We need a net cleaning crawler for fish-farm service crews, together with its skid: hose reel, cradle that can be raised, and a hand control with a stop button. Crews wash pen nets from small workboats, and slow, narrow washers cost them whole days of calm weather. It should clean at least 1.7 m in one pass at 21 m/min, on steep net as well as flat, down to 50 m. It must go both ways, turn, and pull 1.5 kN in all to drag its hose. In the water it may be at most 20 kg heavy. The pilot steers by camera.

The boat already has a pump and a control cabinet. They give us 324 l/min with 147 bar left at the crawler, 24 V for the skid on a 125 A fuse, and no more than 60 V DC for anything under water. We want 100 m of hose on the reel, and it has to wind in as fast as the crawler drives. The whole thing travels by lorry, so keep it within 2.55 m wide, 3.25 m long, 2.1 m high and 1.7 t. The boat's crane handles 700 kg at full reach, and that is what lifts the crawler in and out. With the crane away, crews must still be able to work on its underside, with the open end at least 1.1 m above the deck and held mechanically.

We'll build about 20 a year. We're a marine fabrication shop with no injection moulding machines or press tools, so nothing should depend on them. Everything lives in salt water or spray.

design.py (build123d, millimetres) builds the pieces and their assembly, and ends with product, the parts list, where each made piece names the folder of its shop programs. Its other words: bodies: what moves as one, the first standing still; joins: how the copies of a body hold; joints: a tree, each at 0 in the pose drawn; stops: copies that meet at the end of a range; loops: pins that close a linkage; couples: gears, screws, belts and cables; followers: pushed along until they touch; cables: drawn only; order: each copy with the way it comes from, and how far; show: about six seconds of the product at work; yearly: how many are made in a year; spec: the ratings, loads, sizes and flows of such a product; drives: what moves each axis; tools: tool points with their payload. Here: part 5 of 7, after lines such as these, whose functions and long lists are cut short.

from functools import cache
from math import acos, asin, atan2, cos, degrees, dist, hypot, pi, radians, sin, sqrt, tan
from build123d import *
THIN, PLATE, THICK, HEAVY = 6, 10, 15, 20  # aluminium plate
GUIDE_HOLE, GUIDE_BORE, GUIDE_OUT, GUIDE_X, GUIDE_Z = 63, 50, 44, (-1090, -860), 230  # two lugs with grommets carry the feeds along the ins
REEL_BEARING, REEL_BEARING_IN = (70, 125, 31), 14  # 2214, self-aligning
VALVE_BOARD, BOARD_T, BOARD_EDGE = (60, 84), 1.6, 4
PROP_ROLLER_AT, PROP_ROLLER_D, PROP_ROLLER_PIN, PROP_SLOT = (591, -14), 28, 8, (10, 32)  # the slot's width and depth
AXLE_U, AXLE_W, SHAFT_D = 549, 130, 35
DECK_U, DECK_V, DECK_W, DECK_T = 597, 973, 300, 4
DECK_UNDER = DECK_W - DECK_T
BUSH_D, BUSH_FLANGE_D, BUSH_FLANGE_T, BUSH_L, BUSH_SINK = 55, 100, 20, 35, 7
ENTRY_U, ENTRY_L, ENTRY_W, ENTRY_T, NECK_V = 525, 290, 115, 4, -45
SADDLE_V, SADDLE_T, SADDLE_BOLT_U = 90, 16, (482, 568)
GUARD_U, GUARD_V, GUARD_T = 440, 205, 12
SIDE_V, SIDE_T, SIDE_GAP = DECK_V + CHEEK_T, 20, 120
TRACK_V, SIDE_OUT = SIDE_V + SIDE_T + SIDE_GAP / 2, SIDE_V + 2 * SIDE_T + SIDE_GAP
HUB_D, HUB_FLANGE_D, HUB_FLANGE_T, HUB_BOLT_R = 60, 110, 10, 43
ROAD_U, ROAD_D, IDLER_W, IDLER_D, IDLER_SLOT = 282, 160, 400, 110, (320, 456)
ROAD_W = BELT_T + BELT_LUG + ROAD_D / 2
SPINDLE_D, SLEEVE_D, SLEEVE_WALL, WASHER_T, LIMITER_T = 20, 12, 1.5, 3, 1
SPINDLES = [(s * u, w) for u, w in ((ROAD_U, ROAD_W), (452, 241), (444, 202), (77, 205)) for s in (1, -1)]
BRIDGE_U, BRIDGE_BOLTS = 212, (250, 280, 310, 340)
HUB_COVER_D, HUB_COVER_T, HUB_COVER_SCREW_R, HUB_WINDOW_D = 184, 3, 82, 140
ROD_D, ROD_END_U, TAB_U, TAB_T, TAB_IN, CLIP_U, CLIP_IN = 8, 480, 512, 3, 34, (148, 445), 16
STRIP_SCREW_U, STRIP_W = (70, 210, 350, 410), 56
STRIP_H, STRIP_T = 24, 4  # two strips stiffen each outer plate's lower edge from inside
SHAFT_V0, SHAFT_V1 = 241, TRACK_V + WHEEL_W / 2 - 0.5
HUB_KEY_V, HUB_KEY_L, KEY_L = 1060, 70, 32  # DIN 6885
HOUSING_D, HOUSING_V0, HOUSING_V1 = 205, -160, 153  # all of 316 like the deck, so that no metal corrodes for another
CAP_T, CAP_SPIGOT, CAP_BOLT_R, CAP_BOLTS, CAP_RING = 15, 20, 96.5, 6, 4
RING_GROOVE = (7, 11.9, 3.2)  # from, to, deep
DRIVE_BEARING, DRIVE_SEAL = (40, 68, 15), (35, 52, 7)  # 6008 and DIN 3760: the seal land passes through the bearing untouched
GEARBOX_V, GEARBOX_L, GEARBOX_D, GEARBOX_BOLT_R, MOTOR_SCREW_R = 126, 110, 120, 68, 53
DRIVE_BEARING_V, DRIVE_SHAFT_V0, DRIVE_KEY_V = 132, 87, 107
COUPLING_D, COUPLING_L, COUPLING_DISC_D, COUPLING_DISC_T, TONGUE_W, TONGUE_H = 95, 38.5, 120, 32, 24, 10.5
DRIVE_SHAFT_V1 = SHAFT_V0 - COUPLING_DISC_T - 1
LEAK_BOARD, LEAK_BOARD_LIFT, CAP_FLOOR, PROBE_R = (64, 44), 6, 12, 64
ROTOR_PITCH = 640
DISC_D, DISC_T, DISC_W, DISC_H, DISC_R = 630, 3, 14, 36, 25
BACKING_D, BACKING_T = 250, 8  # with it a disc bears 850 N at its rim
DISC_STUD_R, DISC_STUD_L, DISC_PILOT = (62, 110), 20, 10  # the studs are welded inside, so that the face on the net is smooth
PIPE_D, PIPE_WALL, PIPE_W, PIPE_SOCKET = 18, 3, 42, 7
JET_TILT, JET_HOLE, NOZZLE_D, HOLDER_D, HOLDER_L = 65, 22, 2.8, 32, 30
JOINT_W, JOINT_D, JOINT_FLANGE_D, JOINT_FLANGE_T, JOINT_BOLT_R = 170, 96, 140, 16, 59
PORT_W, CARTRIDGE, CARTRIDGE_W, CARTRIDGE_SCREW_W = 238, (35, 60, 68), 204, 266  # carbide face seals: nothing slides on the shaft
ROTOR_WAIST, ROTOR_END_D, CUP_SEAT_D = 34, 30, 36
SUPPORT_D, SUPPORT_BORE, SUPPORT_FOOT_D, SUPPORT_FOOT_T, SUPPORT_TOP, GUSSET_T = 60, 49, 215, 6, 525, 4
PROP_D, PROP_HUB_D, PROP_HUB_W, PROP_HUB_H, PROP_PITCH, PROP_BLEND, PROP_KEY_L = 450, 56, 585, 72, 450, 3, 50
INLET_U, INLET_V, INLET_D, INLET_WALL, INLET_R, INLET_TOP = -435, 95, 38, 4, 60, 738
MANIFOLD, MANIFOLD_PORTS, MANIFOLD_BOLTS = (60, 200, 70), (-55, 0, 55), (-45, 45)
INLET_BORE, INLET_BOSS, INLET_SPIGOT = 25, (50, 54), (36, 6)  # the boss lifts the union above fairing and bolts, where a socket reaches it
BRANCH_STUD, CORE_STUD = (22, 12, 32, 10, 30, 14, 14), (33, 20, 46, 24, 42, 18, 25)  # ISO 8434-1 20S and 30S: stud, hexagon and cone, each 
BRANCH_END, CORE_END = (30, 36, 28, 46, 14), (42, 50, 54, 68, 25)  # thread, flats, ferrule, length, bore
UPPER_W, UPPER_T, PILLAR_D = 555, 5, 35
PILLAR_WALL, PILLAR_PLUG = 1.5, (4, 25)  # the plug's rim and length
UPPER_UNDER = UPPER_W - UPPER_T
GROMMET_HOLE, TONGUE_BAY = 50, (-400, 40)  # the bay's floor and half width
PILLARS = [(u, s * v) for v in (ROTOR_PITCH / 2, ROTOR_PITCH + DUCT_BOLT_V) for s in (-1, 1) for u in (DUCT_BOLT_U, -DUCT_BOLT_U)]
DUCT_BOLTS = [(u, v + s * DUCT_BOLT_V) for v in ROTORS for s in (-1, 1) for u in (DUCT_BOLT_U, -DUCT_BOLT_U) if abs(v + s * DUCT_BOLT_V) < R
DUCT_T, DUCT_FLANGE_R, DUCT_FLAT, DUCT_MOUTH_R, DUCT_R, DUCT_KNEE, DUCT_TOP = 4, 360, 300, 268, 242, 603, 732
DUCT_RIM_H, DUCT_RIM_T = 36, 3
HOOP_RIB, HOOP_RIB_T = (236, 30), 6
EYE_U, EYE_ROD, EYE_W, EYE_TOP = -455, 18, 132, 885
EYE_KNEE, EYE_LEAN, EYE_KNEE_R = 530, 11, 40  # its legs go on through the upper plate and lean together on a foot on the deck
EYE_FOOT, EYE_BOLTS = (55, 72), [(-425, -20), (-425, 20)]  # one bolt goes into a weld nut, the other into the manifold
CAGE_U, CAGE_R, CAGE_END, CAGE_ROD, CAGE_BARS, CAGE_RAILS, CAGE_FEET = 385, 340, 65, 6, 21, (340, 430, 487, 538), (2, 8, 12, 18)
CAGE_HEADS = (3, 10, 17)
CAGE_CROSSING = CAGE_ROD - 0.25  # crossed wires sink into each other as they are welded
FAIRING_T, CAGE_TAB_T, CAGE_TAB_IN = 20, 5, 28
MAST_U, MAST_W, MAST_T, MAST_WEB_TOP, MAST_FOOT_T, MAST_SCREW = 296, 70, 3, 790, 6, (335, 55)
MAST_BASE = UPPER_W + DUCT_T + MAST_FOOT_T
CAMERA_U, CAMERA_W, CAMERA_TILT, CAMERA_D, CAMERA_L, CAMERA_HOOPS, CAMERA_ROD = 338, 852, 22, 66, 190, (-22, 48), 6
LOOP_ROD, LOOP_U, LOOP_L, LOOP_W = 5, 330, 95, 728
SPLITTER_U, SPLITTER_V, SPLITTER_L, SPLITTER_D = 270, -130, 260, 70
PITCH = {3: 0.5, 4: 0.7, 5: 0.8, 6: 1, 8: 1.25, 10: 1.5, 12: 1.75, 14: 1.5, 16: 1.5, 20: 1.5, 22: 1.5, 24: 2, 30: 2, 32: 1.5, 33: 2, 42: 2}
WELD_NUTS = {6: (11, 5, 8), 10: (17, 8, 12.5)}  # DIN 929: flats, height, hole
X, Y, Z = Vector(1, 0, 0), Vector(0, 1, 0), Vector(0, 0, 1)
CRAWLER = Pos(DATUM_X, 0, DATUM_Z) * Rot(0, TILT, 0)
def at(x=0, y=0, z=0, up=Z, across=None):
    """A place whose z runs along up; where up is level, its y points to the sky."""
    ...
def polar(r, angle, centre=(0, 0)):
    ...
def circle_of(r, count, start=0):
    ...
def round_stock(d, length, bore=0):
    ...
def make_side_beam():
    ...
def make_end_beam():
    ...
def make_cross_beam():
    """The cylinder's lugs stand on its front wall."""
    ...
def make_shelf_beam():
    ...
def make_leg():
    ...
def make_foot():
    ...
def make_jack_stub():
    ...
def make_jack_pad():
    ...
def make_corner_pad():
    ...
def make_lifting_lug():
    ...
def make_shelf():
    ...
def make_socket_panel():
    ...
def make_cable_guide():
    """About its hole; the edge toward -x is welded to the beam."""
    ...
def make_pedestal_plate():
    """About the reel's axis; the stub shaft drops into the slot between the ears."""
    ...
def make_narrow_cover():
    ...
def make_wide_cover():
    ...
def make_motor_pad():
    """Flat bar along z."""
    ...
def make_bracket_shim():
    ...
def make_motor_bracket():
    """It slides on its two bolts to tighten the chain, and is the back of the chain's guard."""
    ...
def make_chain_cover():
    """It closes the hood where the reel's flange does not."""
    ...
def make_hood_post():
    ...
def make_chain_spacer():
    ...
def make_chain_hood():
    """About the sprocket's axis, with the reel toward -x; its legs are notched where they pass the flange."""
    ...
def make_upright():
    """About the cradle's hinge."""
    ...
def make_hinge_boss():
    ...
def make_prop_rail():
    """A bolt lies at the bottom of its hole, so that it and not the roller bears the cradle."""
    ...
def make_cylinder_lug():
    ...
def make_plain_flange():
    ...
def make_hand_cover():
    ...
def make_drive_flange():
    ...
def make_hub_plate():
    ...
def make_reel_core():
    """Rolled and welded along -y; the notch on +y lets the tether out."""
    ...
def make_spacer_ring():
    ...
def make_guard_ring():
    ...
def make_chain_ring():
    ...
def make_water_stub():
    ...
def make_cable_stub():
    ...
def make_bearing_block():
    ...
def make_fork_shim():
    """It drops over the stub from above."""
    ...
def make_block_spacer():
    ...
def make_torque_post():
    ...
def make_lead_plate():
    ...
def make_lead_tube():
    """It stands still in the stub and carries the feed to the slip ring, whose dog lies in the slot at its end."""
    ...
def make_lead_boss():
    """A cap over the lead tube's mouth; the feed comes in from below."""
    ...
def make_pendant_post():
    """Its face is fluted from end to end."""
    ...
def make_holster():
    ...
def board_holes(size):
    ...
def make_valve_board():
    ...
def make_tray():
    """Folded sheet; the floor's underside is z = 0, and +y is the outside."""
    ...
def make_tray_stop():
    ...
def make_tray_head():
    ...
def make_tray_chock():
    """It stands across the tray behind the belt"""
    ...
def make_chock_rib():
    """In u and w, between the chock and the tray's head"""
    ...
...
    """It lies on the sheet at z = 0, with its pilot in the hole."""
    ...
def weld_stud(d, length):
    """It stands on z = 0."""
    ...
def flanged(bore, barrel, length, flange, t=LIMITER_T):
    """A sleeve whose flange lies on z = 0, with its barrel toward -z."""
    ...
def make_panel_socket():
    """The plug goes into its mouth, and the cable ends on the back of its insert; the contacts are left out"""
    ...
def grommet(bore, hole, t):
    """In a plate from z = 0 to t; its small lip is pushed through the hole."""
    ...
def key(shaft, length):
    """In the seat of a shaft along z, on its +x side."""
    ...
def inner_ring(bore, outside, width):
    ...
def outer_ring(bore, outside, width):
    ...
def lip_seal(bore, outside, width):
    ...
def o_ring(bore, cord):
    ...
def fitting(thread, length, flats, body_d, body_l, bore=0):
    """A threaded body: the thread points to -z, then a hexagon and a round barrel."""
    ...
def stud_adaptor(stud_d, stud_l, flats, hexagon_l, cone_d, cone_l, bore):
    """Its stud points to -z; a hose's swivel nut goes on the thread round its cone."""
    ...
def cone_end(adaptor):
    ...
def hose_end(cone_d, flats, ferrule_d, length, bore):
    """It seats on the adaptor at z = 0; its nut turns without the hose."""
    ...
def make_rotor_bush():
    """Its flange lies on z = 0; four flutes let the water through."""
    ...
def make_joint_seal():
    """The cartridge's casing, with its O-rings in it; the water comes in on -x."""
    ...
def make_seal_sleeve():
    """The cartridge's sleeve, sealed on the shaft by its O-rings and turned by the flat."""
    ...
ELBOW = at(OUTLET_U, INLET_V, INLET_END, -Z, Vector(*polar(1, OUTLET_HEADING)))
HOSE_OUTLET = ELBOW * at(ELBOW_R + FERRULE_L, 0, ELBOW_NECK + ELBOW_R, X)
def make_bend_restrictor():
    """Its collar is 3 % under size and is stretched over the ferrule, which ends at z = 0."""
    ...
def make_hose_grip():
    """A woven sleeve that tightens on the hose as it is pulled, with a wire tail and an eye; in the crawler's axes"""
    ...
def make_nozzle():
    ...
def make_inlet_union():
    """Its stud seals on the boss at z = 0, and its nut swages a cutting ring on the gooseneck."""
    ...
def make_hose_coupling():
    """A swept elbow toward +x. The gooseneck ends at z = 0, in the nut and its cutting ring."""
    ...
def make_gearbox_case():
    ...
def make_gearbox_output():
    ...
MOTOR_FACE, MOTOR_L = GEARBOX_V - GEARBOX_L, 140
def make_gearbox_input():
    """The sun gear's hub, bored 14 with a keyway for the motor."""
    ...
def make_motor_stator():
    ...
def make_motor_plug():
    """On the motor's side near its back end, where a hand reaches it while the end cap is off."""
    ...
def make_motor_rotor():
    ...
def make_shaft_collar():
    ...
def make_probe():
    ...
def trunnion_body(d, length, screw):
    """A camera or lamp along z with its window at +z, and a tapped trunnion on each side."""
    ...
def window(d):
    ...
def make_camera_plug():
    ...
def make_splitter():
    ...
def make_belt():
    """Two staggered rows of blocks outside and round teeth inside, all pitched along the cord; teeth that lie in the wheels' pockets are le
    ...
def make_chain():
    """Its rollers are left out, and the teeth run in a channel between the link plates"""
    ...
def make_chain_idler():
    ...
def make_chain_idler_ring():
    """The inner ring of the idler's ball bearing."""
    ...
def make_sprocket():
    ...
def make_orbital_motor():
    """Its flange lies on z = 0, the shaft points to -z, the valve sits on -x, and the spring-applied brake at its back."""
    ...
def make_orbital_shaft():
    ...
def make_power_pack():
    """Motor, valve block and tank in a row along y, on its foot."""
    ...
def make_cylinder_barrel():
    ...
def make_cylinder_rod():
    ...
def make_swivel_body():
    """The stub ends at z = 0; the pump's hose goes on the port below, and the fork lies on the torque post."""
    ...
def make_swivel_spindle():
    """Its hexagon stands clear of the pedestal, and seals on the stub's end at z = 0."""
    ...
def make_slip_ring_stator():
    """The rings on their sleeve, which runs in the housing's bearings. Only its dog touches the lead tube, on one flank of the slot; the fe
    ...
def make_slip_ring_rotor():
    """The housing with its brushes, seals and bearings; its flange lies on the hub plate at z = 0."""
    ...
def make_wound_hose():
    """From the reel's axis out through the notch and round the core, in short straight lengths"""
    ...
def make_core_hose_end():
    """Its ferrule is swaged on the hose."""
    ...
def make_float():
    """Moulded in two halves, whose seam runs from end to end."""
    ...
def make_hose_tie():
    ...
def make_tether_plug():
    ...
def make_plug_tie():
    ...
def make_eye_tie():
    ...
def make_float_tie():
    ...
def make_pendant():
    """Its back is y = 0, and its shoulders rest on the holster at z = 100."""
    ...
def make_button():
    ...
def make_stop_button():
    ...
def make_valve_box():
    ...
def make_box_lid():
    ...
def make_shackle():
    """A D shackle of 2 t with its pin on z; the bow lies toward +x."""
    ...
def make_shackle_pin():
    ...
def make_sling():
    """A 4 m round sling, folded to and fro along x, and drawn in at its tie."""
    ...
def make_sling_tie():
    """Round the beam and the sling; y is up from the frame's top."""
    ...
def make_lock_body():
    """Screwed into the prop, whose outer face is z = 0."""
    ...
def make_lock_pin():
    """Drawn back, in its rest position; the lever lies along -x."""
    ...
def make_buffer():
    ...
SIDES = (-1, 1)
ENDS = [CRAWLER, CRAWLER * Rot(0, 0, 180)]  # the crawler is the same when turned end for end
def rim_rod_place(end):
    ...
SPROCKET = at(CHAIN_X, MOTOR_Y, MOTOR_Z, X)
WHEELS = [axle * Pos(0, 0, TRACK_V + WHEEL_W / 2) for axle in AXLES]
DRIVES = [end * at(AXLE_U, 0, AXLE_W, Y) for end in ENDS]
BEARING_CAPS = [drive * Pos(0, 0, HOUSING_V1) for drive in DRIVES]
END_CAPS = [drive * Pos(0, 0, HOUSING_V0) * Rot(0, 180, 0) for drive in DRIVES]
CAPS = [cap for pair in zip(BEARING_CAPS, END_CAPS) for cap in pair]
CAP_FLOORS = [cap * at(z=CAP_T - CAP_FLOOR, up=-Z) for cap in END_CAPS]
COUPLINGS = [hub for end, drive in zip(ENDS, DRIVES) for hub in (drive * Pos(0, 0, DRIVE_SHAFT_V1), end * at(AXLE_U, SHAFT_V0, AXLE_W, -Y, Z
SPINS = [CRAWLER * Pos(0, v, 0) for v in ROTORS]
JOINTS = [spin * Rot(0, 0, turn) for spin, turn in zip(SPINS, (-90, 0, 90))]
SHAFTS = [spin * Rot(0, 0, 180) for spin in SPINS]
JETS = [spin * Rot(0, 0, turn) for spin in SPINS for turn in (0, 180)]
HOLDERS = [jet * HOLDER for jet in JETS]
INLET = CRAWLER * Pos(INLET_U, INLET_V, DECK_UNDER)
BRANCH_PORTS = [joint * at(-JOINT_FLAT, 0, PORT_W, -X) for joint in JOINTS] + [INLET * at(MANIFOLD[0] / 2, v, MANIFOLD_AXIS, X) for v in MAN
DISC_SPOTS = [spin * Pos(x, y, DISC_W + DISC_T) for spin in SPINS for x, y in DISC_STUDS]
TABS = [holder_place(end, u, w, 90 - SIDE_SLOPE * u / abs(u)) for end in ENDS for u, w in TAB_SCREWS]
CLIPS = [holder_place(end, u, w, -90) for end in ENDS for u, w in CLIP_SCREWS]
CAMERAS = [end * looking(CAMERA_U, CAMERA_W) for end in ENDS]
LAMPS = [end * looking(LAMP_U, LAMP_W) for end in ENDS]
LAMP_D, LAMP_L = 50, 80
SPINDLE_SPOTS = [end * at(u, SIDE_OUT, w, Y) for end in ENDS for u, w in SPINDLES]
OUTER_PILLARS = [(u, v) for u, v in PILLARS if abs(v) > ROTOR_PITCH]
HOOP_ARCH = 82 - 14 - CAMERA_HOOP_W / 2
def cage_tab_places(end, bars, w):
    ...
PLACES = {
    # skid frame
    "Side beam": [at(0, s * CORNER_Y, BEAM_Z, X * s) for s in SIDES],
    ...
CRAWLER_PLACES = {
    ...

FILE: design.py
    "Hub screw": [wheel * Pos(x, y) for wheel in WHEELS for x, y in circle_of(HUB_BOLT_R, 4, 45)],
    "Axle washer": WHEELS,
    "Axle bolt": [wheel * Pos(0, 0, WASHER_T) for wheel in WHEELS],
    "Inner plate": [end * at(0, SIDE_V + SIDE_T, 0, -Y) for end in ENDS],
    "Outer plate": [end * at(0, SIDE_OUT - SIDE_T, 0, Y) for end in ENDS],
    "Edge strip": [end * at(0, SIDE_OUT - SIDE_T - STRIP_T, STRIP_W, Y, X * s) for end in ENDS for s in (1, -1)],
    "Strip screw": [end * at(u, SIDE_OUT, w, Y) for end in ENDS for u, w in STRIP_SCREWS],
    "Spindle": [end * at(u, SIDE_V + SIDE_T, w, Y) for end in ENDS for u, w in SPINDLES],
    "Idler spindle": [end * at(0, TRACK_V - IDLER_SPINDLE_L / 2, IDLER_W, Y) for end in ENDS],
    "Track foam": [end * at(0, TRACK_V + SIDE_GAP / 2, 0, -Y) for end in ENDS],
    "Inner spindle screw": [end * at(u, SIDE_V, w, -Y) for end in ENDS for u, w in SPINDLES],
    "Spindle limiter": SPINDLE_SPOTS,
    "Outer spindle screw": [spot * Pos(0, 0, LIMITER_T) for spot in SPINDLE_SPOTS],
    "Idler washer": [end * at(0, v, IDLER_W, up) for end in ENDS for v, up in ((SIDE_V, -Y), (SIDE_V + SIDE_T, Y), (SIDE_OUT - SIDE_T, -Y), (SIDE_OUT, Y))],
    "Idler bolt": [end * at(0, v, IDLER_W, up) * Pos(0, 0, WASHER_T) for end in ENDS for v, up in ((SIDE_V, -Y), (SIDE_OUT, Y))],
    "Road wheel": [end * at(s * ROAD_U, TRACK_V, ROAD_W, Y) for end in ENDS for s in (1, -1)],
    "Idler": [end * at(0, TRACK_V, IDLER_W, Y) for end in ENDS],
    "Belt": [end * at(0, TRACK_V, 0, -Y) for end in ENDS],
    "Bridge block": [end * at(s * BRIDGE_U, SIDE_V + SIDE_T, BRIDGE_W, Y) for end in ENDS for s in SIDES],
    "Bridge sleeve": [end * at(s * BRIDGE_U, SIDE_V, w, Y) for end in ENDS for s in SIDES for w in BRIDGE_BOLTS],
    "Bridge washer": [end * at(s * BRIDGE_U, SIDE_OUT, w, Y) for end in ENDS for s in SIDES for w in BRIDGE_BOLTS],
    "Bridge bolt": [end * at(s * BRIDGE_U, SIDE_OUT + 1.6, w, Y) for end in ENDS for s in SIDES for w in BRIDGE_BOLTS],
    "Hub cover": [end * at(s * AXLE_U, SIDE_OUT, AXLE_W, Y) for end in ENDS for s in (1, -1)],
    "Hub cover screw": [end * at(u, SIDE_OUT + HUB_COVER_T, w, Y) for end in ENDS for u, w in HUB_COVER_SCREWS],
    "Rim rod": [rim_rod_place(end) for end in ENDS],
    "Rod tab": TABS,
    "Rod clip": CLIPS,
    "Rod screw": [holder * Pos(0, 0, TAB_T) for k in (0, 1) for holder in TABS[2 * k:2 * k + 2] + CLIPS[4 * k:4 * k + 4]],
    # drive housings
    "Housing tube": DRIVES,
    "Housing ring": [cap * at(up=-Z) for cap in CAPS],
    "Saddle": [end * at(0, s * SADDLE_V + SADDLE_T / 2, 0, -Y) for end in ENDS for s in SIDES],
    "Neck": [end * Pos(AXLE_U, NECK_V, AXLE_W + HOUSING_D / 2) for end in ENDS],
    "Bearing cap": BEARING_CAPS,
    "End cap": END_CAPS,
    "Cap O-ring": [cap * Pos(0, 0, -sum(RING_GROOVE[:2]) / 2) for cap in CAPS],
    "Cap screw": [cap * Pos(x, y, CAP_T) for cap in CAPS for x, y in CAP_HOLES],
    "Shaft seal": [cap * Pos(0, 0, k * DRIVE_SEAL[2]) for cap in BEARING_CAPS for k in (0, 1)],
    "Drive bearing inner": [drive * Pos(0, 0, DRIVE_BEARING_V) for drive in DRIVES],
    "Drive bearing outer": [drive * Pos(0, 0, DRIVE_BEARING_V) for drive in DRIVES],
    "Drive shaft": DRIVES,
    "Short key": [drive * Pos(0, 0, DRIVE_KEY_V) for drive in DRIVES] + [SPROCKET * Pos(0, 0, 14)],
    "Gearbox case": DRIVES,
    "Gearbox output": DRIVES,
    "Gearbox input": DRIVES,
    "Gearbox screw": [drive * at(x, y, GEARBOX_V - 12, -Z) for drive in DRIVES for x, y in circle_of(GEARBOX_BOLT_R, 4, 45)],
    "Motor stator": DRIVES,
    "Motor rotor": DRIVES,
    "Motor plug": DRIVES,
    "Motor screw": [drive * at(x, y, MOTOR_FACE - 8, -Z) for drive in DRIVES for x, y in circle_of(MOTOR_SCREW_R, 4, 45)],
    "Board spacer": [floor * Pos(x, y) for floor in CAP_FLOORS for x, y in board_holes(LEAK_BOARD)],
    "Leak board": [floor * Pos(0, 0, LEAK_BOARD_LIFT) for floor in CAP_FLOORS],
    "Moisture probe": [floor * Pos(0, PROBE_R) for floor in CAP_FLOORS],
    "Leak board screw": [floor * spot for floor in CAP_FLOORS for spot in [Pos(x, y, LEAK_BOARD_LIFT + BOARD_T) for x, y in board_holes(LEAK_BOARD)] + [Pos(0, PROBE_R, 7)]],
    "Coupling hub": COUPLINGS,
    "Coupling key": [hub * Pos(0, 0, -COUPLING_L / 2) for hub in COUPLINGS],
    "Coupling screw": [hub * at(-SHAFT_D / 2 - 25, 0, -COUPLING_L / 2, -X) for hub in COUPLINGS],
    "Coupling disc": [drive * Pos(0, 0, (DRIVE_SHAFT_V1 + SHAFT_V0) / 2) for drive in DRIVES],
    # rotors
    "Joint housing": JOINTS,
    "Joint seal": JOINTS,
    "Seal sleeve": SHAFTS,
    "Cartridge screw": [joint * at(CARTRIDGE[1] / 2 + 12, 0, CARTRIDGE_SCREW_W, X) for joint in JOINTS],
    "Rotor bush": [spin * end for spin in SPINS for end in (at(z=JOINT_W, up=-Z), at(z=SUPPORT_TOP))],
    "Support foot": [spin * Pos(0, 0, DECK_W) for spin in SPINS],
    "Support tube": SPINS,
    "Gusset": [spin * Rot(0, 0, turn) * at(0, GUSSET_T / 2, 0, -Y) for spin in SPINS for turn in range(0, 360, 90)],
    "Joint bolt": [spin * Pos(x, y, SUPPORT_W) for spin in SPINS for x, y in JOINT_BOLTS],
    "Rotor shaft": SHAFTS,
    "Rotor hub": SPINS,
    "Jet pipe": [jet * at(PIPE_START, 0, PIPE_W, X) for jet in JETS],
    "Nozzle holder": HOLDERS,
    "Nozzle": [holder * at(z=-HOLDER_L / 2, up=-Z) for holder in HOLDERS],
    "Wash disc": [spin * Pos(0, 0, DISC_W) for spin in SPINS],
    "Backing ring": [spin * Pos(0, 0, DISC_W + DISC_T) for spin in SPINS],
    "Disc stud": DISC_SPOTS,
    "Disc washer": [spot * Pos(0, 0, BACKING_T) for spot in DISC_SPOTS],
    "Disc nut": [spot * Pos(0, 0, BACKING_T + 1.6) for spot in DISC_SPOTS],
    "Nozzle guard": [spin * Pos(x, y, DISC_W) for spin in SPINS for x, y in NOZZLE_GUARDS],
    "Cup spacer": SPINS,
    "Weed cup": SPINS,
    "Propeller": [shaft * Pos(0, 0, PROP_HUB_W) for shaft in SHAFTS],
    "Propeller key": [shaft * Pos(0, 0, PROP_HUB_W + PROP_HUB_H / 2) for shaft in SHAFTS],
    "Propeller washer": [spin * Pos(0, 0, PROP_HUB_W + PROP_HUB_H) for spin in SPINS],
    "Propeller nut": [spin * Pos(0, 0, PROP_HUB_W + PROP_HUB_H + WASHER_T) for spin in SPINS],
    "Manifold": [INLET],
    "Inlet boss": [INLET],
    "Manifold bolt": [INLET * Pos(0, v, DECK_T) for v in MANIFOLD_BOLTS],
    "Manifold plug": [INLET * at(0, MANIFOLD[1] / 2, MANIFOLD_AXIS, Y)],
    "Hose adaptor": BRANCH_PORTS,
    "Branch hose end": [port * Pos(0, 0, cone_end(BRANCH_STUD)) for port in BRANCH_PORTS],
    "Gooseneck": [CRAWLER * at(INLET_U, INLET_V, INLET_FOOT, Z, -X)],
    "Inlet union": [INLET * Pos(0, 0, INLET_BOSS[1])],
    "Hose coupling": [CRAWLER * ELBOW],
    "Bend restrictor": [CRAWLER * HOSE_OUTLET],
    # upper body
    "Fairing": [CRAWLER * Pos(0, 0, DECK_W)],
    "Cage rail": [end * Pos(0, -ROTOR_PITCH, w) * Rot(0, 0, -CAGE_END) * at(CAGE_R, 0, 0, Y, -X) for end in ENDS for w in CAGE_RAILS],
    "Cage bar": [end * Pos(*cage_place(k, CAGE_CROSSING)[:2], CAGE_FOOT_W) for end in ENDS for k in range(CAGE_BARS)],
    "Cage tab": [place for end in ENDS for place in cage_tab_places(end, CAGE_FEET, DECK_W + FAIRING_T) + cage_tab_places(end, CAGE_HEADS, UPPER_UNDER - CAGE_TAB_T)],
    "Cage top screw": [CRAWLER * at(u, v, UPPER_UNDER - CAGE_TAB_T, -Z) for u, v in CAGE_TOP_SCREWS],
    "Cage screw": [CRAWLER * Pos(u, v, CAGE_FOOT_W) for u, v in CAGE_SCREWS],
    "Cable splitter": [CRAWLER * Pos(SPLITTER_U, SPLITTER_V, DECK_W + FAIRING_T)],
    "Splitter screw": [CRAWLER * Pos(u, v, DECK_W + FAIRING_T + 5) for u, v in SPLITTER_SCREWS],
    "Pillar": [CRAWLER * Pos(u, v, DECK_W + PILLAR_PLUG[0]) for u, v in PILLARS],
    "Pillar plug": [CRAWLER * at(u, v, w, up) for u, v in PILLARS for w, up in ((DECK_W, -Z), (UPPER_UNDER, Z))],
    "Pillar bolt": [CRAWLER * at(u, v, DECK_UNDER, -Z) for u, v in PILLARS],
    "Upper plate": [CRAWLER * Pos(0, 0, UPPER_UNDER)],
    "Lifting hoop": [CRAWLER * Pos(u, v, UPPER_UNDER) for u, v in HOOP_LEGS[1::2]],
    "Hoop rib": [CRAWLER * at(0, (s * ROTOR_PITCH + HOOP_RIB_T) / 2, UPPER_UNDER - HOOP_RIB[1] / 2, -Y) for s in SIDES],
    "Tether eye": [CRAWLER * Pos(EYE_U, -EYE_TOE, EYE_FOOT_W) * Rot(EYE_LEAN, 0, 90)],
    "Eye foot": [CRAWLER * Pos(0, 0, DECK_W)],
    "Eye bolt": [CRAWLER * Pos(u, v, DECK_W + PLATE) for u, v in EYE_BOLTS],
    "Eye nut": [CRAWLER * at(*EYE_BOLTS[0], DECK_UNDER, -Z)],
    "Eye tie": [CRAWLER * at(EYE_U, 0, EYE_TOP - EYE_ROD / 2, Y)],
    "Grommet": [CRAWLER * Pos(u, v, UPPER_UNDER) for u, v in GROMMETS],
    "Pillar limiter": [CRAWLER * Pos(u, v, UPPER_W + DUCT_T) for u, v in OUTER_PILLARS],
    "Pillar screw": [CRAWLER * Pos(u, v, UPPER_W + (DUCT_T + LIMITER_T) * ((u, v) in OUTER_PILLARS)) for u, v in PILLARS],
    "Outer duct": [CRAWLER * Pos(0, s * ROTOR_PITCH, UPPER_W) for s in SIDES],
    "Duct rim": [CRAWLER * Pos(0, s * ROTOR_PITCH, DUCT_TOP - DUCT_RIM_H) for s in SIDES],
    "Centre duct": [CRAWLER * Pos(0, 0, UPPER_W)],
    "Duct foam": [CRAWLER * Pos(0, 0, UPPER_W)],
    "Duct limiter": [CRAWLER * Pos(u, v, UPPER_W + DUCT_T) for u, v in DUCT_BOLTS],
    "Duct screw": [CRAWLER * Pos(u, v, UPPER_W + DUCT_T + LIMITER_T) for u, v in DUCT_BOLTS],
    "Post foot": [end * Pos(0, 0, UPPER_W + DUCT_T) for end in ENDS],
    "Camera post": ENDS,
    "Post loop": [end * at(LOOP_U, (LOOP_ROD - LOOP_WIDE) / 2, LOOP_W, X, Y) for end in ENDS],
    "Foot screw": [CRAWLER * Pos(u, v, MAST_BASE) for u, v in MAST_SCREWS],
    "Camera hoop": [camera * at(14, (CAMERA_ROD - CAMERA_HOOP_W) / 2, z, -X, Y) for camera in CAMERAS for z in CAMERA_HOOPS],
    "Camera bar": [camera * Pos(*polar((CAMERA_HOOP_W + CAGE_ROD) / 2, angle, (-HOOP_ARCH, 0)), -35) for camera in CAMERAS for angle in (110, 180, 250)],
    "Camera": CAMERAS,
    "Camera window": [camera * Pos(0, 0, CAMERA_L / 2 - 4) for camera in CAMERAS],
    "Camera plug": [camera * at(z=-CAMERA_L / 2, up=-Z) for camera in CAMERAS],
    "Camera screw": [camera * at(0, s * (MAST_W / 2 + MAST_T), 0, Y * s) for camera in CAMERAS for s in SIDES],
    "Lamp": LAMPS,
    "Lamp window": [lamp * Pos(0, 0, LAMP_L / 2 - 4) for lamp in LAMPS],
    "Lamp screw": [lamp * at(0, s * (MAST_W / 2 + MAST_T), 0, Y * s) for lamp in LAMPS for s in SIDES],
}
PLACES.update(CRAWLER_PLACES)


def placed(name, piece):
    return [Part(piece.wrapped.Moved(place.wrapped)) for place in PLACES[name]]


if __name__ == "__main__":
    assembly = Compound(children=[
        *placed("Side beam", make_side_beam()),  # Side beam
        *placed("End beam", make_end_beam()),  # End beam
        *placed("Cross beam", make_cross_beam()),  # Cross beam
        *placed("Shelf beam", make_shelf_beam()),  # Shelf beam
        *placed("Shelf", make_shelf()),  # Shelf
        *placed("Leg", make_leg()),  # Leg
        *placed("Foot", make_foot()),  # Foot
        *placed("Jack stub", make_jack_stub()),  # Jack stub
        *placed("Jack pad", make_jack_pad()),  # Jack pad
        *placed("Corner pad", make_corner_pad()),  # Corner pad
        *placed("Lifting lug", make_lifting_lug()),  # Lifting lug
        *placed("Pedestal plate", make_pedestal_plate()),  # Pedestal plate
        *placed("Narrow cover", make_narrow_cover()),  # Narrow cover
        *placed("Wide cover", make_wide_cover()),  # Wide cover
        *placed("Cover grommet", grommet(37, GROMMET_HOLE, THIN)),  # Cover grommet
        *placed("Motor pad", make_motor_pad()),  # Motor pad
        *placed("Bracket shim", make_bracket_shim()),  # Bracket shim
        *placed("Motor bracket", make_motor_bracket()),  # Motor bracket
        *placed("Chain hood", make_chain_hood()),  # Chain hood
        *placed("Hood post", make_hood_post()),  # Hood post
        *placed("Chain cover", make_chain_cover()),  # Chain cover
        *placed("Chain cover screw", button_screw(6, 12)),  # Chain cover screw
        *placed("Chain idler", make_chain_idler()),  # Chain idler
        *placed("Chain idler ring", make_chain_idler_ring()),  # Chain idler ring
        *placed("Chain spacer", make_chain_spacer()),  # Chain spacer
        *placed("Chain idler bolt", hex_bolt(16, 80)),  # Chain idler bolt
        *placed("Chain idler nut", lock_nut(16)),  # Chain idler nut
        *placed("Bracket washer", round_stock(24, 2.5, 13)),  # Bracket washer
        *placed("Bracket bolt", hex_bolt(12, 40)),  # Bracket bolt
        *placed("Upright", make_upright()),  # Upright
        *placed("Hinge boss", make_hinge_boss()),  # Hinge boss
        *placed("Prop rail", make_prop_rail()),  # Prop rail
        *placed("Cylinder lug", make_cylinder_lug()),  # Cylinder lug
        *placed("Socket panel", make_socket_panel()),  # Socket panel
        *placed("Cable guide", make_cable_guide()),  # Cable guide
        *placed("Guide grommet", grommet(GUIDE_BORE, GUIDE_HOLE, THIN)),  # Guide grommet
        *placed("Supply socket", make_panel_socket()),  # Supply socket
        *placed("Tether socket", make_panel_socket()),  # Tether socket
        *placed("Shackle", make_shackle()),  # Shackle
        *placed("Shackle pin", make_shackle_pin()),  # Shackle pin
        *placed("Sling", make_sling()),  # Sling
        *placed("Sling tie", make_sling_tie()),  # Sling tie
        *placed("Plain flange", make_plain_flange()),  # Plain flange
        *placed("Hand cover", make_hand_cover()),  # Hand cover
        *placed("Hand cover screw", button_screw(6, 12)),  # Hand cover screw
        *placed("Drive flange", make_drive_flange()),  # Drive flange
        *placed("Hub plate", make_hub_plate()),  # Hub plate
        *placed("Reel core", make_reel_core()),  # Reel core
        *placed("Spacer ring", make_spacer_ring()),  # Spacer ring
        *placed("Chain ring", make_chain_ring()),  # Chain ring
        *placed("Guard ring", make_guard_ring()),  # Guard ring
        *placed("Ring bolt", hex_bolt(8, 45)),  # Ring bolt
        *placed("Water stub", make_water_stub()),  # Water stub
        *placed("Cable stub", make_cable_stub()),  # Cable stub
        *placed("Stub bolt", hex_bolt(12, 40)),  # Stub bolt
        *placed("Core adaptor", stud_adaptor(*CORE_STUD)),  # Core adaptor
        *placed("Core hose end", make_core_hose_end()),  # Core hose end
        *placed("Fork shim", make_fork_shim()),  # Fork shim
        *placed("Reel bearing inner", inner_ring(*REEL_BEARING)),  # Reel bearing inner
        *placed("Reel bearing outer", outer_ring(*REEL_BEARING)),  # Reel bearing outer
        *placed("Bearing block", make_bearing_block()),  # Bearing block
        *placed("Lead plate", make_lead_plate()),  # Lead plate
        *placed("Lead tube", make_lead_tube()),  # Lead tube
        *placed("Lead boss", make_lead_boss()),  # Lead boss
        *placed("Lead plate screw", cap_screw(6, 16)),  # Lead plate screw
        *placed("Block spacer", make_block_spacer()),  # Block spacer
        *placed("Swivel bolt", hex_bolt(12, 110)),  # Swivel bolt
        *placed("Torque post", make_torque_post()),  # Torque post
        *placed("Torque bolt", hex_bolt(12, 160)),  # Torque bolt
        *placed("Block bolt", hex_bolt(12, 160)),  # Block bolt
        *placed("Block nut", lock_nut(12)),  # Block nut
        *placed("Swivel body", make_swivel_body()),  # Swivel body
        *placed("Swivel spindle", make_swivel_spindle()),  # Swivel spindle

        *placed("Slip ring stator", make_slip_ring_stator()),  # Slip ring stator
        *placed("Slip ring rotor", make_slip_ring_rotor()),  # Slip ring rotor
        *placed("Slip ring screw", cap_screw(6, 40)),  # Slip ring screw
        *placed("Wound hose", make_wound_hose()),  # Wound hose
        *placed("Hose tie", make_hose_tie()),  # Hose tie
        *placed("Float", make_float()),  # Float
        *placed("Float tie", make_float_tie()),  # Float tie
        *placed("Tether plug", make_tether_plug()),  # Tether plug
        *placed("Plug tie", make_plug_tie()),  # Plug tie
        *placed("Orbital motor", make_orbital_motor()),  # Orbital motor
        *placed("Orbital shaft", make_orbital_shaft()),  # Orbital shaft
        *placed("Motor washer", round_stock(24, 2.5, 13)),  # Motor washer
        *placed("Motor bolt", hex_bolt(12, 30)),  # Motor bolt
        *placed("Sprocket", make_sprocket()),  # Sprocket
        *placed("Sprocket screw", set_screw(8, 12)),  # Sprocket screw
        *placed("Chain", make_chain()),  # Chain
        *placed("Power pack", make_power_pack()),  # Power pack
        *placed("Pack bolt", hex_bolt(10, 20)),  # Pack bolt
        *placed("Pendant post", make_pendant_post()),  # Pendant post
        *placed("Post bolt", hex_bolt(10, 25)),  # Post bolt
        *placed("Holster", make_holster()),  # Holster
        *placed("Holster screw", button_screw(6, 16)),  # Holster screw
        *placed("Coil peg", fitting(10, 9, 17, 14, 48)),  # Coil peg
        *placed("Pendant", make_pendant()),  # Pendant
        *placed("Black button", make_button()),  # Black button
        *placed("White button", make_button()),  # White button
        *placed("Stop button", make_stop_button()),  # Stop button
        *placed("Valve box", make_valve_box()),  # Valve box
        *placed("Box seal", round_stock(7, 1, 4.1)),  # Box seal
        *placed("Box screw", cap_screw(4, 12)),  # Box screw
        *placed("Box gland", fitting(16, 8, 19, 21, 25, 9)),  # Box gland
        *placed("Valve board", make_valve_board()),  # Valve board
        *placed("Valve board screw", cap_screw(3, 8)),  # Valve board screw
        *placed("Box lid", make_box_lid()),  # Box lid
        *placed("Selector", fitting(16, 22, 20, 22, 18)),  # Selector
        *placed("Lid screw", cap_screw(4, 20)),  # Lid screw
        *placed("Tray", make_tray()),  # Tray
        *placed("Tray stop", make_tray_stop()),  # Tray stop
        *placed("Tray head", make_tray_head()),  # Tray head
        *placed("Tray chock", make_tray_chock()),  # Tray chock
        *placed("Chock rib", make_chock_rib()),  # Chock rib
        *placed("Cradle arm", make_cradle_arm()),  # Cradle arm
        *placed("Rear member", make_rear_member()),  # Rear member
        *placed("Mid member", make_mid_member()),  # Mid member
        *placed("Hinge lug", make_hinge_lug()),  # Hinge lug
        *placed("Hinge tube", make_hinge_tube()),  # Hinge tube
        *placed("Hinge bush", make_hinge_bush()),  # Hinge bush
        *placed("Buffer seat", make_buffer_seat()),  # Buffer seat
        *placed("Buffer", make_buffer()),  # Buffer
        *placed("Hinge pin", make_hinge_pin()),  # Hinge pin
        *placed("Cylinder pin", make_cylinder_pin()),  # Cylinder pin
        *placed("Pin washer", round_stock(37, WASHER_T, 13)),  # Pin washer
        *placed("Pin bolt", hex_bolt(12, 20)),  # Pin bolt
        *placed("Cylinder barrel", make_cylinder_barrel()),  # Cylinder barrel
        *placed("Cylinder rod", make_cylinder_rod()),  # Cylinder rod
        *placed("Prop", make_prop()),  # Prop
        *placed("Prop roller", make_prop_roller()),  # Prop roller
        *placed("Roller pin", round_stock(PROP_ROLLER_PIN + 0.02, HEAVY)),  # Roller pin
        *placed("Prop sleeve", make_prop_sleeve()),  # Prop sleeve
        *placed("Prop bolt", hex_bolt(16, 100)),  # Prop bolt
        *placed("Prop nut", lock_nut(16)),  # Prop nut
        *placed("Lock body", make_lock_body()),  # Lock body
        *placed("Lock pin", make_lock_pin()),  # Lock pin
        *placed("Deck", make_deck()),  # Deck
        *placed("Cheek", make_cheek()),  # Cheek
        *placed("Cross wall", make_cross_wall()),  # Cross wall
        *placed("Belly nut", weld_nut(6)),  # Belly nut
        *placed("Rib", make_rib()),  # Rib
        *placed("Stringer", make_stringer()),  # Stringer
        *placed("Belly hanger", make_belly_hanger()),  # Belly hanger
        *placed("Bearing arm", make_bearing_arm()),  # Bearing arm
        *placed("Deck beam", make_deck_beam()),  # Deck beam
        *placed("Cover lug", make_cover_lug()),  # Cover lug
        *placed("Tether lug", make_tether_lug()),  # Tether lug
        *placed("Hose grip", make_hose_grip()),  # Hose grip
        *placed("Grip bolt", hex_bolt(12, 20)),  # Grip bolt
        *placed("Standoff", make_standoff()),  # Standoff
        *placed("Basket foot", make_basket_foot()),  # Basket foot
        *placed("Basket bar", make_basket_bar()),  # Basket bar
        *placed("Basket screw", button_screw(6, 16)),  # Basket screw
        *placed("Basket nut", lock_nut(6)),  # Basket nut
        *placed("Basket rail", make_basket_rail()),  # Basket rail
        *placed("Side rail", make_side_rail()),  # Side rail
        *placed("Foam block", make_foam_block()),  # Foam block
        *placed("Corner foam", make_corner_foam()),  # Corner foam
        *placed("Bay foam", make_bay_foam()),  # Bay foam
        *placed("Keel foam", make_keel_foam()),  # Keel foam
        *placed("Hose foam", make_hose_foam()),  # Hose foam
        *placed("Wedge foam", make_wedge_foam()),  # Wedge foam
        *placed("Belly foam", make_belly_foam()),  # Belly foam
        *placed("Belly", make_belly()),  # Belly
        *placed("Belly screw", button_screw(6, 10)),  # Belly screw
        *placed("Drive cover", make_drive_cover()),  # Drive cover
        *placed("Cover screw", button_screw(5, 12)),  # Cover screw
        *placed("Roller guard", make_roller_guard()),  # Roller guard
        *placed("Guard limiter", flanged(6.4, 8, GUARD_T, 16)),  # Guard limiter
        *placed("Guard screw", button_screw(6, 25)),  # Guard screw
        *placed("Guard nut", lock_nut(6)),  # Guard nut
        *placed("Entry plate", make_entry_plate()),  # Entry plate
        *placed("Rear entry plate", make_rear_entry_plate()),  # Rear entry plate
        *placed("Saddle bolt", hex_bolt(10, 25)),  # Saddle bolt
        *placed("Motor connector", fitting(20, 20, 36, 44, 58)),  # Motor connector
        *placed("Converter", fitting(20, 14, 50, 48, 70)),  # Converter
        *placed("Converter nut", nut(20, 30, 10)),  # Converter nut
        *placed("Depth sensor", fitting(14, 13, 24, 24, 70)),  # Depth sensor
        *placed("Sensor nut", nut(14, 21, 7)),  # Sensor nut
        *placed("Roller shaft", make_roller_shaft()),  # Roller shaft
        *placed("Roller tube", make_roller_tube()),  # Roller tube
        *placed("Roller facing", make_roller_facing()),  # Roller facing
        *placed("Roller disc", make_roller_disc()),  # Roller disc
        *placed("Axle bush", make_axle_bush()),  # Axle bush
        *placed("Bush limiter", flanged(6.4, 8, BUSH_FLANGE_T - BUSH_SINK, 12)),  # Bush limiter
        *placed("Bush screw", cap_screw(6, 25)),  # Bush screw
        *placed("Shaft collar", make_shaft_collar()),  # Shaft collar
        *placed("Collar screw", set_screw(8, 12)),  # Collar screw
        *placed("Hub key", key(SHAFT_D, HUB_KEY_L)),  # Hub key
        *placed("Wheel hub", make_wheel_hub()),  # Wheel hub
        *placed("Belt wheel", make_belt_wheel()),  # Belt wheel
        *placed("Hub screw", cap_screw(8, 30)),  # Hub screw
        *placed("Axle washer", round_stock(44, WASHER_T, 13)),  # Axle washer
        *placed("Axle bolt", hex_bolt(12, 20)),  # Axle bolt
        *placed("Inner plate", make_inner_plate()),  # Inner plate
        *placed("Outer plate", make_outer_plate()),  # Outer plate
        *placed("Edge strip", make_edge_strip()),  # Edge strip
        *placed("Strip screw", button_screw(5, 25)),  # Strip screw
        *placed("Spindle", make_spindle()),  # Spindle
        *placed("Idler spindle", make_idler_spindle()),  # Idler spindle
        *placed("Track foam", make_track_foam()),  # Track foam
        *placed("Inner spindle screw", sunk_screw(8, 35)),  # Inner spindle screw
        *placed("Spindle limiter", flanged(8.4, SLEEVE_D, SIDE_T, 18)),  # Spindle limiter
        *placed("Outer spindle screw", button_screw(8, 35)),  # Outer spindle screw
        *placed("Idler washer", round_stock(45, WASHER_T, 8.4)),  # Idler washer
        *placed("Idler bolt", hex_bolt(8, 40)),  # Idler bolt
        *placed("Road wheel", make_road_wheel()),  # Road wheel
        *placed("Idler", make_idler()),  # Idler
        *placed("Belt", make_belt()),  # Belt
        *placed("Bridge block", make_bridge_block()),  # Bridge block
        *placed("Bridge sleeve", make_bridge_sleeve()),  # Bridge sleeve
        *placed("Bridge washer", round_stock(16, 1.6, 8.4)),  # Bridge washer
        *placed("Bridge bolt", cap_screw(8, 170)),  # Bridge bolt
        *placed("Hub cover", make_hub_cover()),  # Hub cover
        *placed("Hub cover screw", button_screw(5, 16)),  # Hub cover screw
        *placed("Rim rod", make_rim_rod()),  # Rim rod
        *placed("Rod tab", make_rod_tab()),  # Rod tab
        *placed("Rod clip", make_rod_clip()),  # Rod clip
        *placed("Rod screw", button_screw(6, 20)),  # Rod screw
        *placed("Housing tube", make_housing_tube()),  # Housing tube
        *placed("Housing ring", make_housing_ring()),  # Housing ring
        *placed("Saddle", make_saddle()),  # Saddle
        *placed("Neck", make_neck()),  # Neck
        *placed("Bearing cap", make_bearing_cap()),  # Bearing cap
        *placed("End cap", make_end_cap()),  # End cap
        *placed("Cap O-ring", o_ring(174, CAP_RING)),  # Cap O-ring
        *placed("Cap screw", cap_screw(6, 25)),  # Cap screw
        *placed("Shaft seal", lip_seal(DRIVE_SEAL[0], DRIVE_SEAL[1] + 0.3, DRIVE_SEAL[2])),  # Shaft seal
        *placed("Drive bearing inner", inner_ring(*DRIVE_BEARING)),  # Drive bearing inner
        *placed("Drive bearing outer", outer_ring(*DRIVE_BEARING)),  # Drive bearing outer
        *placed("Drive shaft", make_drive_shaft()),  # Drive shaft
        *placed("Short key", key(25, KEY_L)),  # Short key
        *placed("Gearbox case", make_gearbox_case()),  # Gearbox case
        *placed("Gearbox output", make_gearbox_output()),  # Gearbox output
        *placed("Gearbox input", make_gearbox_input()),  # Gearbox input
        *placed("Gearbox screw", cap_screw(8, 25)),  # Gearbox screw
        *placed("Motor stator", make_motor_stator()),  # Motor stator
        *placed("Motor rotor", make_motor_rotor()),  # Motor rotor
        *placed("Motor plug", make_motor_plug()),  # Motor plug
        *placed("Motor screw", cap_screw(6, 20)),  # Motor screw
        *placed("Board spacer", round_stock(6, LEAK_BOARD_LIFT, 3.2)),  # Board spacer
        *placed("Leak board", make_leak_board()),  # Leak board
        *placed("Moisture probe", make_probe()),  # Moisture probe
        *placed("Leak board screw", cap_screw(3, 12)),  # Leak board screw
        *placed("Coupling hub", make_coupling_hub()),  # Coupling hub
        *placed("Coupling key", key(SHAFT_D, KEY_L)),  # Coupling key
        *placed("Coupling screw", set_screw(8, 25)),  # Coupling screw
        *placed("Coupling disc", make_coupling_disc()),  # Coupling disc
        *placed("Joint housing", make_joint_housing()),  # Joint housing
        *placed("Joint seal", make_joint_seal()),  # Joint seal
        *placed("Seal sleeve", make_seal_sleeve()),  # Seal sleeve
        *placed("Cartridge screw", set_screw(8, 12)),  # Cartridge screw
        *placed("Rotor bush", make_rotor_bush()),  # Rotor bush
        *placed("Support foot", make_support_foot()),  # Support foot
        *placed("Support tube", make_support_tube()),  # Support tube
        *placed("Gusset", make_gusset()),  # Gusset
        *placed("Joint bolt", hex_bolt(8, 25)),  # Joint bolt
        *placed("Rotor shaft", make_rotor_shaft()),  # Rotor shaft
        *placed("Rotor hub", make_rotor_hub()),  # Rotor hub
        *placed("Jet pipe", make_jet_pipe()),  # Jet pipe
        *placed("Nozzle holder", make_nozzle_holder()),  # Nozzle holder
        *placed("Nozzle", make_nozzle()),  # Nozzle
        *placed("Wash disc", make_wash_disc()),  # Wash disc
        *placed("Backing ring", make_backing_ring()),  # Backing ring
        *placed("Disc stud", weld_stud(8, DISC_STUD_L)),  # Disc stud
        *placed("Disc washer", round_stock(16, 1.6, 8.4)),  # Disc washer
        *placed("Disc nut", lock_nut(8)),  # Disc nut
        *placed("Nozzle guard", make_nozzle_guard()),  # Nozzle guard
        *placed("Cup spacer", make_cup_spacer()),  # Cup spacer
        *placed("Weed cup", make_weed_cup()),  # Weed cup
        *placed("Propeller", make_propeller()),  # Propeller
        *placed("Propeller key", key(ROTOR_END_D, PROP_KEY_L)),  # Propeller key
        *placed("Propeller washer", round_stock(37, WASHER_T, 21)),  # Propeller washer
        *placed("Propeller nut", lock_nut(20)),  # Propeller nut
        *placed("Manifold", make_manifold()),  # Manifold
        *placed("Inlet boss", make_inlet_boss()),  # Inlet boss
        *placed("Manifold bolt", hex_bolt(10, 16)),  # Manifold bolt
        *placed("Manifold plug", fitting(22, 12, 27, 20, 9)),  # Manifold plug
        *placed("Hose adaptor", stud_adaptor(*BRANCH_STUD)),  # Hose adaptor
        *placed("Branch hose end", hose_end(*BRANCH_END)),  # Branch hose end
        *placed("Gooseneck", make_gooseneck()),  # Gooseneck
        *placed("Inlet union", make_inlet_union()),  # Inlet union
        *placed("Hose coupling", make_hose_coupling()),  # Hose coupling
        *placed("Bend restrictor", make_bend_restrictor()),  # Bend restrictor
        *placed("Fairing", make_fairing()),  # Fairing
        *placed("Cage rail", make_cage_rail()),  # Cage rail
        *placed("Cage bar", make_cage_bar()),  # Cage bar
        *placed("Cage tab", make_cage_tab()),  # Cage tab
        *placed("Cage top screw", button_screw(5, 10)),  # Cage top screw
        *placed("Cage screw", cap_screw(6, 16)),  # Cage screw
        *placed("Cable splitter", make_splitter()),  # Cable splitter
        *placed("Splitter screw", cap_screw(6, 16)),  # Splitter screw
        *placed("Pillar", make_pillar()),  # Pillar
        *placed("Pillar plug", make_pillar_plug()),  # Pillar plug
        *placed("Pillar bolt", hex_bolt(10, 20)),  # Pillar bolt
        *placed("Upper plate", make_upper_plate()),  # Upper plate
        *placed("Lifting hoop", make_lifting_hoop()),  # Lifting hoop
        *placed("Hoop rib", make_hoop_rib()),  # Hoop rib
        *placed("Tether eye", make_tether_eye()),  # Tether eye
        *placed("Eye foot", make_eye_foot()),  # Eye foot
        *placed("Eye bolt", hex_bolt(10, 25)),  # Eye bolt
        *placed("Eye nut", weld_nut(10)),  # Eye nut
        *placed("Eye tie", make_eye_tie()),  # Eye tie
        *placed("Grommet", grommet(37, GROMMET_HOLE, UPPER_T)),  # Grommet
        *placed("Pillar limiter", flanged(10.5, 14, DUCT_T, 22)),  # Pillar limiter
        *placed("Pillar screw", button_screw(10, 20)),  # Pillar screw
        *placed("Outer duct", make_outer_duct()),  # Outer duct
        *placed("Duct rim", make_duct_rim()),  # Duct rim
        *placed("Centre duct", make_centre_duct()),  # Centre duct
        *placed("Duct foam", make_duct_foam()),  # Duct foam
        *placed("Duct limiter", flanged(6.4, 14, DUCT_T, 20)),  # Duct limiter
        *placed("Duct screw", button_screw(6, 12)),  # Duct screw
        *placed("Post foot", make_post_foot()),  # Post foot
        *placed("Camera post", make_camera_post()),  # Camera post
        *placed("Post loop", make_post_loop()),  # Post loop
        *placed("Foot screw", cap_screw(6, 16)),  # Foot screw
        *placed("Camera hoop", make_camera_hoop()),  # Camera hoop
        *placed("Camera bar", make_camera_bar()),  # Camera bar
        *placed("Camera", trunnion_body(CAMERA_D, CAMERA_L, 8)),  # Camera
        *placed("Camera window", window(CAMERA_D)),  # Camera window
        *placed("Camera plug", make_camera_plug()),  # Camera plug
        *placed("Camera screw", cap_screw(8, 12)),  # Camera screw
        *placed("Lamp", trunnion_body(LAMP_D, LAMP_L, 6)),  # Lamp
        *placed("Lamp window", window(LAMP_D)),  # Lamp window
        *placed("Lamp screw", cap_screw(6, 12)),  # Lamp screw
    ])


# ================================================================ the product
def every(*names):
    return [f"{name}-{k + 1}" for name in names for k in range(len(PLACES[name]))]


def share(k, count, *names):
    """The k-th of so many equal shares of each piece's copies."""
    return [copy for name in names for size in [len(PLACES[name]) // count] for copy in every(name)[k * size:(k + 1) * size]]


def made(names, material, finish):
    return {name: {"folder": name.lower().replace(" ", "_"), "material": material, "finish": finish} for name in names}


def bought(name, finish="stainless steel", material="stainless steel 316", **more):
    return {"bought": name, "finish": finish, "material": material, **more}


def thread(d, start, end, male=False, pitch=None):
    return {"male": male, "d": d, "pitch": pitch or PITCH[d], "from": list(start), "to": list(end)}


def stud(d, length):
    return [thread(d, (0, 0, 0), (0, 0, -length), True)]


def adaptor_threads(adaptor):
    stud_d, stud_l, _, hexagon_l, cone_d, _, _ = adaptor
    return stud(stud_d, stud_l) + [thread(cone_d, (0, 0, cone_end(adaptor)), (0, 0, hexagon_l), True)]


def trunnion_threads(m):
    return [thread(m, (0, s * MAST_W / 2, 0), (0, s * (MAST_W / 2 - 12), 0)) for s in SIDES]


RED, STEEL = "#d8201c paint", "steel C45"
# Screws are A4 stainless, and go in with thread locker where they have no lock nut; water threads are made up with anaerobic sealant.
# Wherever fixed stainless meets the skid's aluminium, it is set in sealing compound.
SCREWS = {
    "ISO4017 M8x25": ["Joint bolt"],
    "ISO4017 M8x40": ["Idler bolt"],
    "ISO4017 M8x45": ["Ring bolt"],
    "ISO4017 M10x16": ["Manifold bolt"],
    "ISO4017 M10x20": ["Pack bolt", "Pillar bolt"],
    "ISO4017 M10x25": ["Saddle bolt", "Post bolt", "Eye bolt"],
    "ISO4017 M12x20": ["Pin bolt", "Axle bolt", "Grip bolt"],
    "ISO4017 M12x30": ["Motor bolt"],
    "ISO4017 M12x40": ["Stub bolt", "Bracket bolt"],
    "ISO4017 M12x110": ["Swivel bolt"],
    "ISO4017 M12x160": ["Block bolt", "Torque bolt"],
    "ISO4017 M16x80": ["Chain idler bolt"],
    "ISO4017 M16x100": ["Prop bolt"],
    "ISO4762 M3x8": ["Valve board screw"],
    "ISO4762 M3x12": ["Leak board screw"],
    "ISO4762 M4x12": ["Box screw"],
    "ISO4762 M4x20": ["Lid screw"],
    "ISO4762 M6x12": ["Lamp screw"],
    "ISO4762 M6x16": ["Cage screw", "Splitter screw", "Foot screw", "Lead plate screw"],
    "ISO4762 M6x20": ["Motor screw"],
    "ISO4762 M6x25": ["Bush screw", "Cap screw"],
    "ISO4762 M6x40": ["Slip ring screw"],
    "ISO4762 M8x12": ["Camera screw"],
    "ISO4762 M8x25": ["Gearbox screw"],
    "ISO4762 M8x30": ["Hub screw"],
    "ISO4762 M8x170": ["Bridge bolt"],
    "ISO7380 M5x10": ["Cage top screw"],
    "ISO7380 M5x12": ["Cover screw"],
    "ISO7380 M5x16": ["Hub cover screw"],
    "ISO7380 M5x25": ["Strip screw"],
    "ISO7380 M6x10": ["Belly screw"],
    "ISO7380 M6x12": ["Duct screw", "Hand cover screw", "Chain cover screw"],
    "ISO7380 M6x16": ["Basket screw", "Holster screw"],
    "ISO7380 M6x20": ["Rod screw"],
    "ISO7380 M6x25": ["Guard screw"],
    "ISO7380 M8x35": ["Outer spindle screw"],
    "ISO7380 M10x20": ["Pillar screw"],
    "ISO10642 M8x35": ["Inner spindle screw"],
    "ISO4026 M8x12": ["Sprocket screw", "Collar screw", "Cartridge screw"],
    "ISO4026 M8x25": ["Coupling screw"],
    "ISO7040 M6": ["Guard nut", "Basket nut"],
    "ISO7040 M8": ["Disc nut"],
    "ISO7040 M12": ["Block nut"],
    "ISO7040 M16": ["Prop nut", "Chain idler nut"],
    "ISO7040 M20": ["Propeller nut"],
}
PAINTED = ("Ring bolt", "Stub bolt", "Block bolt", "Block nut", "Pin bolt")  # touched in once they are tight
BEARINGS = {"Reel": ("S2214-2RS C3 self-aligning, stainless", 1520), "Drive": ("6008-2RS C3", 190)}
MOTOR, GEARBOX = "DC motor 48 V 500 W 3000 rpm with keyed plug", "planetary gearbox 96:1, hollow output 25"
ORBITAL_MOTOR, RAM = "marine orbital hydraulic motor 32 cm3 with counterbalance valve and spring-applied brake", "hydraulic cylinder 50/30 with holding valve"
WATER_SWIVEL, SLIP_RING = "water swivel with hexagon spindle M33 x 2 and torque fork, bore 25, 250 bar", "flanged hollow-shaft slip ring with drive dog, 50 bore, 4 x 30 A and 14 x 2 A, IP68"
PENDANT_UNIT, ENCLOSURE = "pendant station, two buttons and emergency stop, IP65", "polycarbonate enclosure 76 x 116 x 57, IP67"
SPRING_BOLT = "indexing plunger with lever and rest position, pin 16, M24 x 2"
IDLER_UNIT = "idler sprocket 10B-1, 15 teeth, with sealed stainless ball bearing, bore 16"
SEAL_UNIT = "rotary union cartridge 35 x 60 x 68, balanced tungsten carbide face seals and O-rings, sea water, 250 bar, 1000 rpm"
CAMERA_UNIT, LAMP_UNIT = "underwater wide-angle camera 12 V 3 W with plug", "underwater LED lamp 12 V 10 W"
PIECES = {
    **made([
        "Side beam", "End beam", "Cross beam", "Shelf beam", "Leg", "Jack stub", "Cradle arm", "Rear member", "Mid member", "Hinge tube", "Buffer seat", "Motor pad",
        "Hood post", "Lead tube", "Lead boss", "Block spacer", "Bearing block"], "aluminium 6061-T6", RED),
    **made([
        "Shelf", "Foot", "Jack pad", "Corner pad", "Lifting lug", "Pedestal plate", "Narrow cover", "Wide cover", "Motor bracket", "Chain hood", "Upright", "Hinge boss",
        "Prop rail", "Cylinder lug", "Socket panel", "Plain flange", "Drive flange", "Hub plate", "Reel core", "Spacer ring", "Guard ring", "Tray", "Tray stop",
        "Tray head", "Tray chock", "Chock rib", "Hinge lug", "Prop", "Chain cover", "Hand cover", "Lead plate", "Fork shim", "Bracket shim", "Cable guide"], "aluminium 5052-H32", RED),
    **made([
        "Chain ring", "Water stub", "Chain spacer", "Hinge pin", "Cylinder pin", "Prop sleeve", "Deck", "Cheek", "Cross wall", "Rib", "Bearing arm",
        "Basket foot", "Basket bar", "Deck beam", "Basket rail", "Side rail", "Tether eye", "Belly", "Drive cover", "Entry plate", "Roller shaft", "Roller tube",
        "Roller disc", "Wheel hub", "Spindle", "Idler spindle", "Bridge sleeve", "Rim rod", "Rod tab", "Rod clip", "Drive shaft", "Coupling hub", "Joint housing",
        "Support foot", "Support tube", "Gusset", "Rotor shaft", "Rotor hub", "Jet pipe", "Nozzle holder", "Wash disc", "Nozzle guard", "Cup spacer", "Backing ring",
        "Propeller", "Manifold", "Gooseneck", "Cage rail", "Cage bar", "Cage tab", "Pillar", "Upper plate", "Lifting hoop", "Hoop rib", "Post foot", "Camera post",
        "Camera hoop", "Camera bar", "Post loop", "Pillar plug", "Tether lug", "Rear entry plate", "Housing tube", "Housing ring", "Saddle", "Neck", "Bearing cap",
        "End cap", "Torque post", "Stringer", "Belly hanger", "Standoff", "Cover lug", "Edge strip", "Inlet boss", "Eye foot"], "stainless steel 316", "stainless steel"),
    **made([
        "Hinge bush", "Axle bush", "Belt wheel", "Road wheel", "Idler", "Bridge block", "Coupling disc", "Prop roller", "Weed cup"], "acetal (POM)", "black plastic"),
    **made([
        "Inner plate", "Outer plate"], "HDPE", "white plastic"),
    **made([
        "Outer duct", "Centre duct", "Duct rim"], "ASA", "white plastic"),
    **made([
        "Valve board", "Leak board"], "FR4", "green plastic"),
    **made(["Cable stub"], "stainless steel 316", RED),
    **made(["Pendant post"], "aluminium 5052-H32", RED),
    **made(["Holster"], "aluminium 6063-T6", RED),
    **made(["Belly foam", "Foam block", "Corner foam", "Bay foam", "Keel foam", "Hose foam", "Track foam"], "foam", "#d9d2b0 plastic"),
    **made(["Wedge foam"], "foam", "black paint"),  # it lies open above the rollers, and has a skin like the fairing's
    **made(["Fairing"], "foam", "white paint"),  # its skin is sprayed polyurea
    **made(["Roller guard"], "HDPE", "#35383c plastic"),
    **made(["Roller facing"], "rubber EPDM", "black rubber"),
    **made(["Hub cover"], "acetal (POM)", "white plastic"),
    **{name: bought(size, RED if name in PAINTED else "stainless steel") for size, names in SCREWS.items() for name in names},
    **{f"{name} bearing {ring}": bought(f"ball bearing {size}", material="bearing steel 100Cr6" if name == "Drive" else "stainless steel 420", grams=round(grams * part))
       for name, (size, grams) in BEARINGS.items() for ring, part in (("inner", 0.35), ("outer", 0.65))},
    "Bridge washer": bought("ISO7089 M8"),
    "Disc washer": bought("ISO7089 M8"),
    "Propeller washer": bought("ISO7089 M20"),
    "Pin washer": bought("large washer ISO 7093 M12", RED),
    "Axle washer": bought("shaft end washer 13 x 44 x 3"),
    "Idler washer": bought("serrated clamping washer 8.4 x 45 x 3"),
    "Bracket washer": bought("ISO7089 M12"),
    "Motor washer": bought("ISO7089 M12"),
    "Sensor nut": bought("ISO4035 M14x1.5"),
    **{name: bought(f"hexagon weld nut DIN 929 M{d}, A4", threads=[thread(d, (0, 0, -0.9), (0, 0, WELD_NUTS[d][1]))]) for name, d in (("Belly nut", 6), ("Eye nut", 10))},
    "Disc stud": bought("weld stud ISO 13918 PT M8 x 20, A4", threads=[thread(8, (0, 0, DISC_STUD_L), (0, 0, 2), True)]),
    "Converter nut": bought("ISO4035 M20x1.5"),
    "Roller pin": bought("dowel pin ISO 2338 8 m6 x 20"),
    "Box seal": bought("bonded sealing washer M4"),
    **{f"{name} limiter": bought(f"flanged compression limiter {size}") for name, size in (("Guard", "M6 x 12"), ("Bush", "M6 x 13"), ("Spindle", "M8 x 20"), ("Pillar", "M10 x 4"), ("Duct", "M6 x 4"))},
    **{name: bought("grommet for a 50 hole, bore 37", "black rubber", "rubber EPDM") for name in ("Grommet", "Cover grommet")},
    "Guide grommet": bought(f"grommet for a {GUIDE_HOLE} hole, bore {GUIDE_BORE}", "black rubber", "rubber EPDM"),
    "Bend restrictor": bought("hose bend restrictor, bore 48, for a 58 ferrule", "black rubber", "rubber EPDM"),
    "Hose grip": bought("stainless single-eye hose grip for 40 to 50, 20 kN", grams=450),
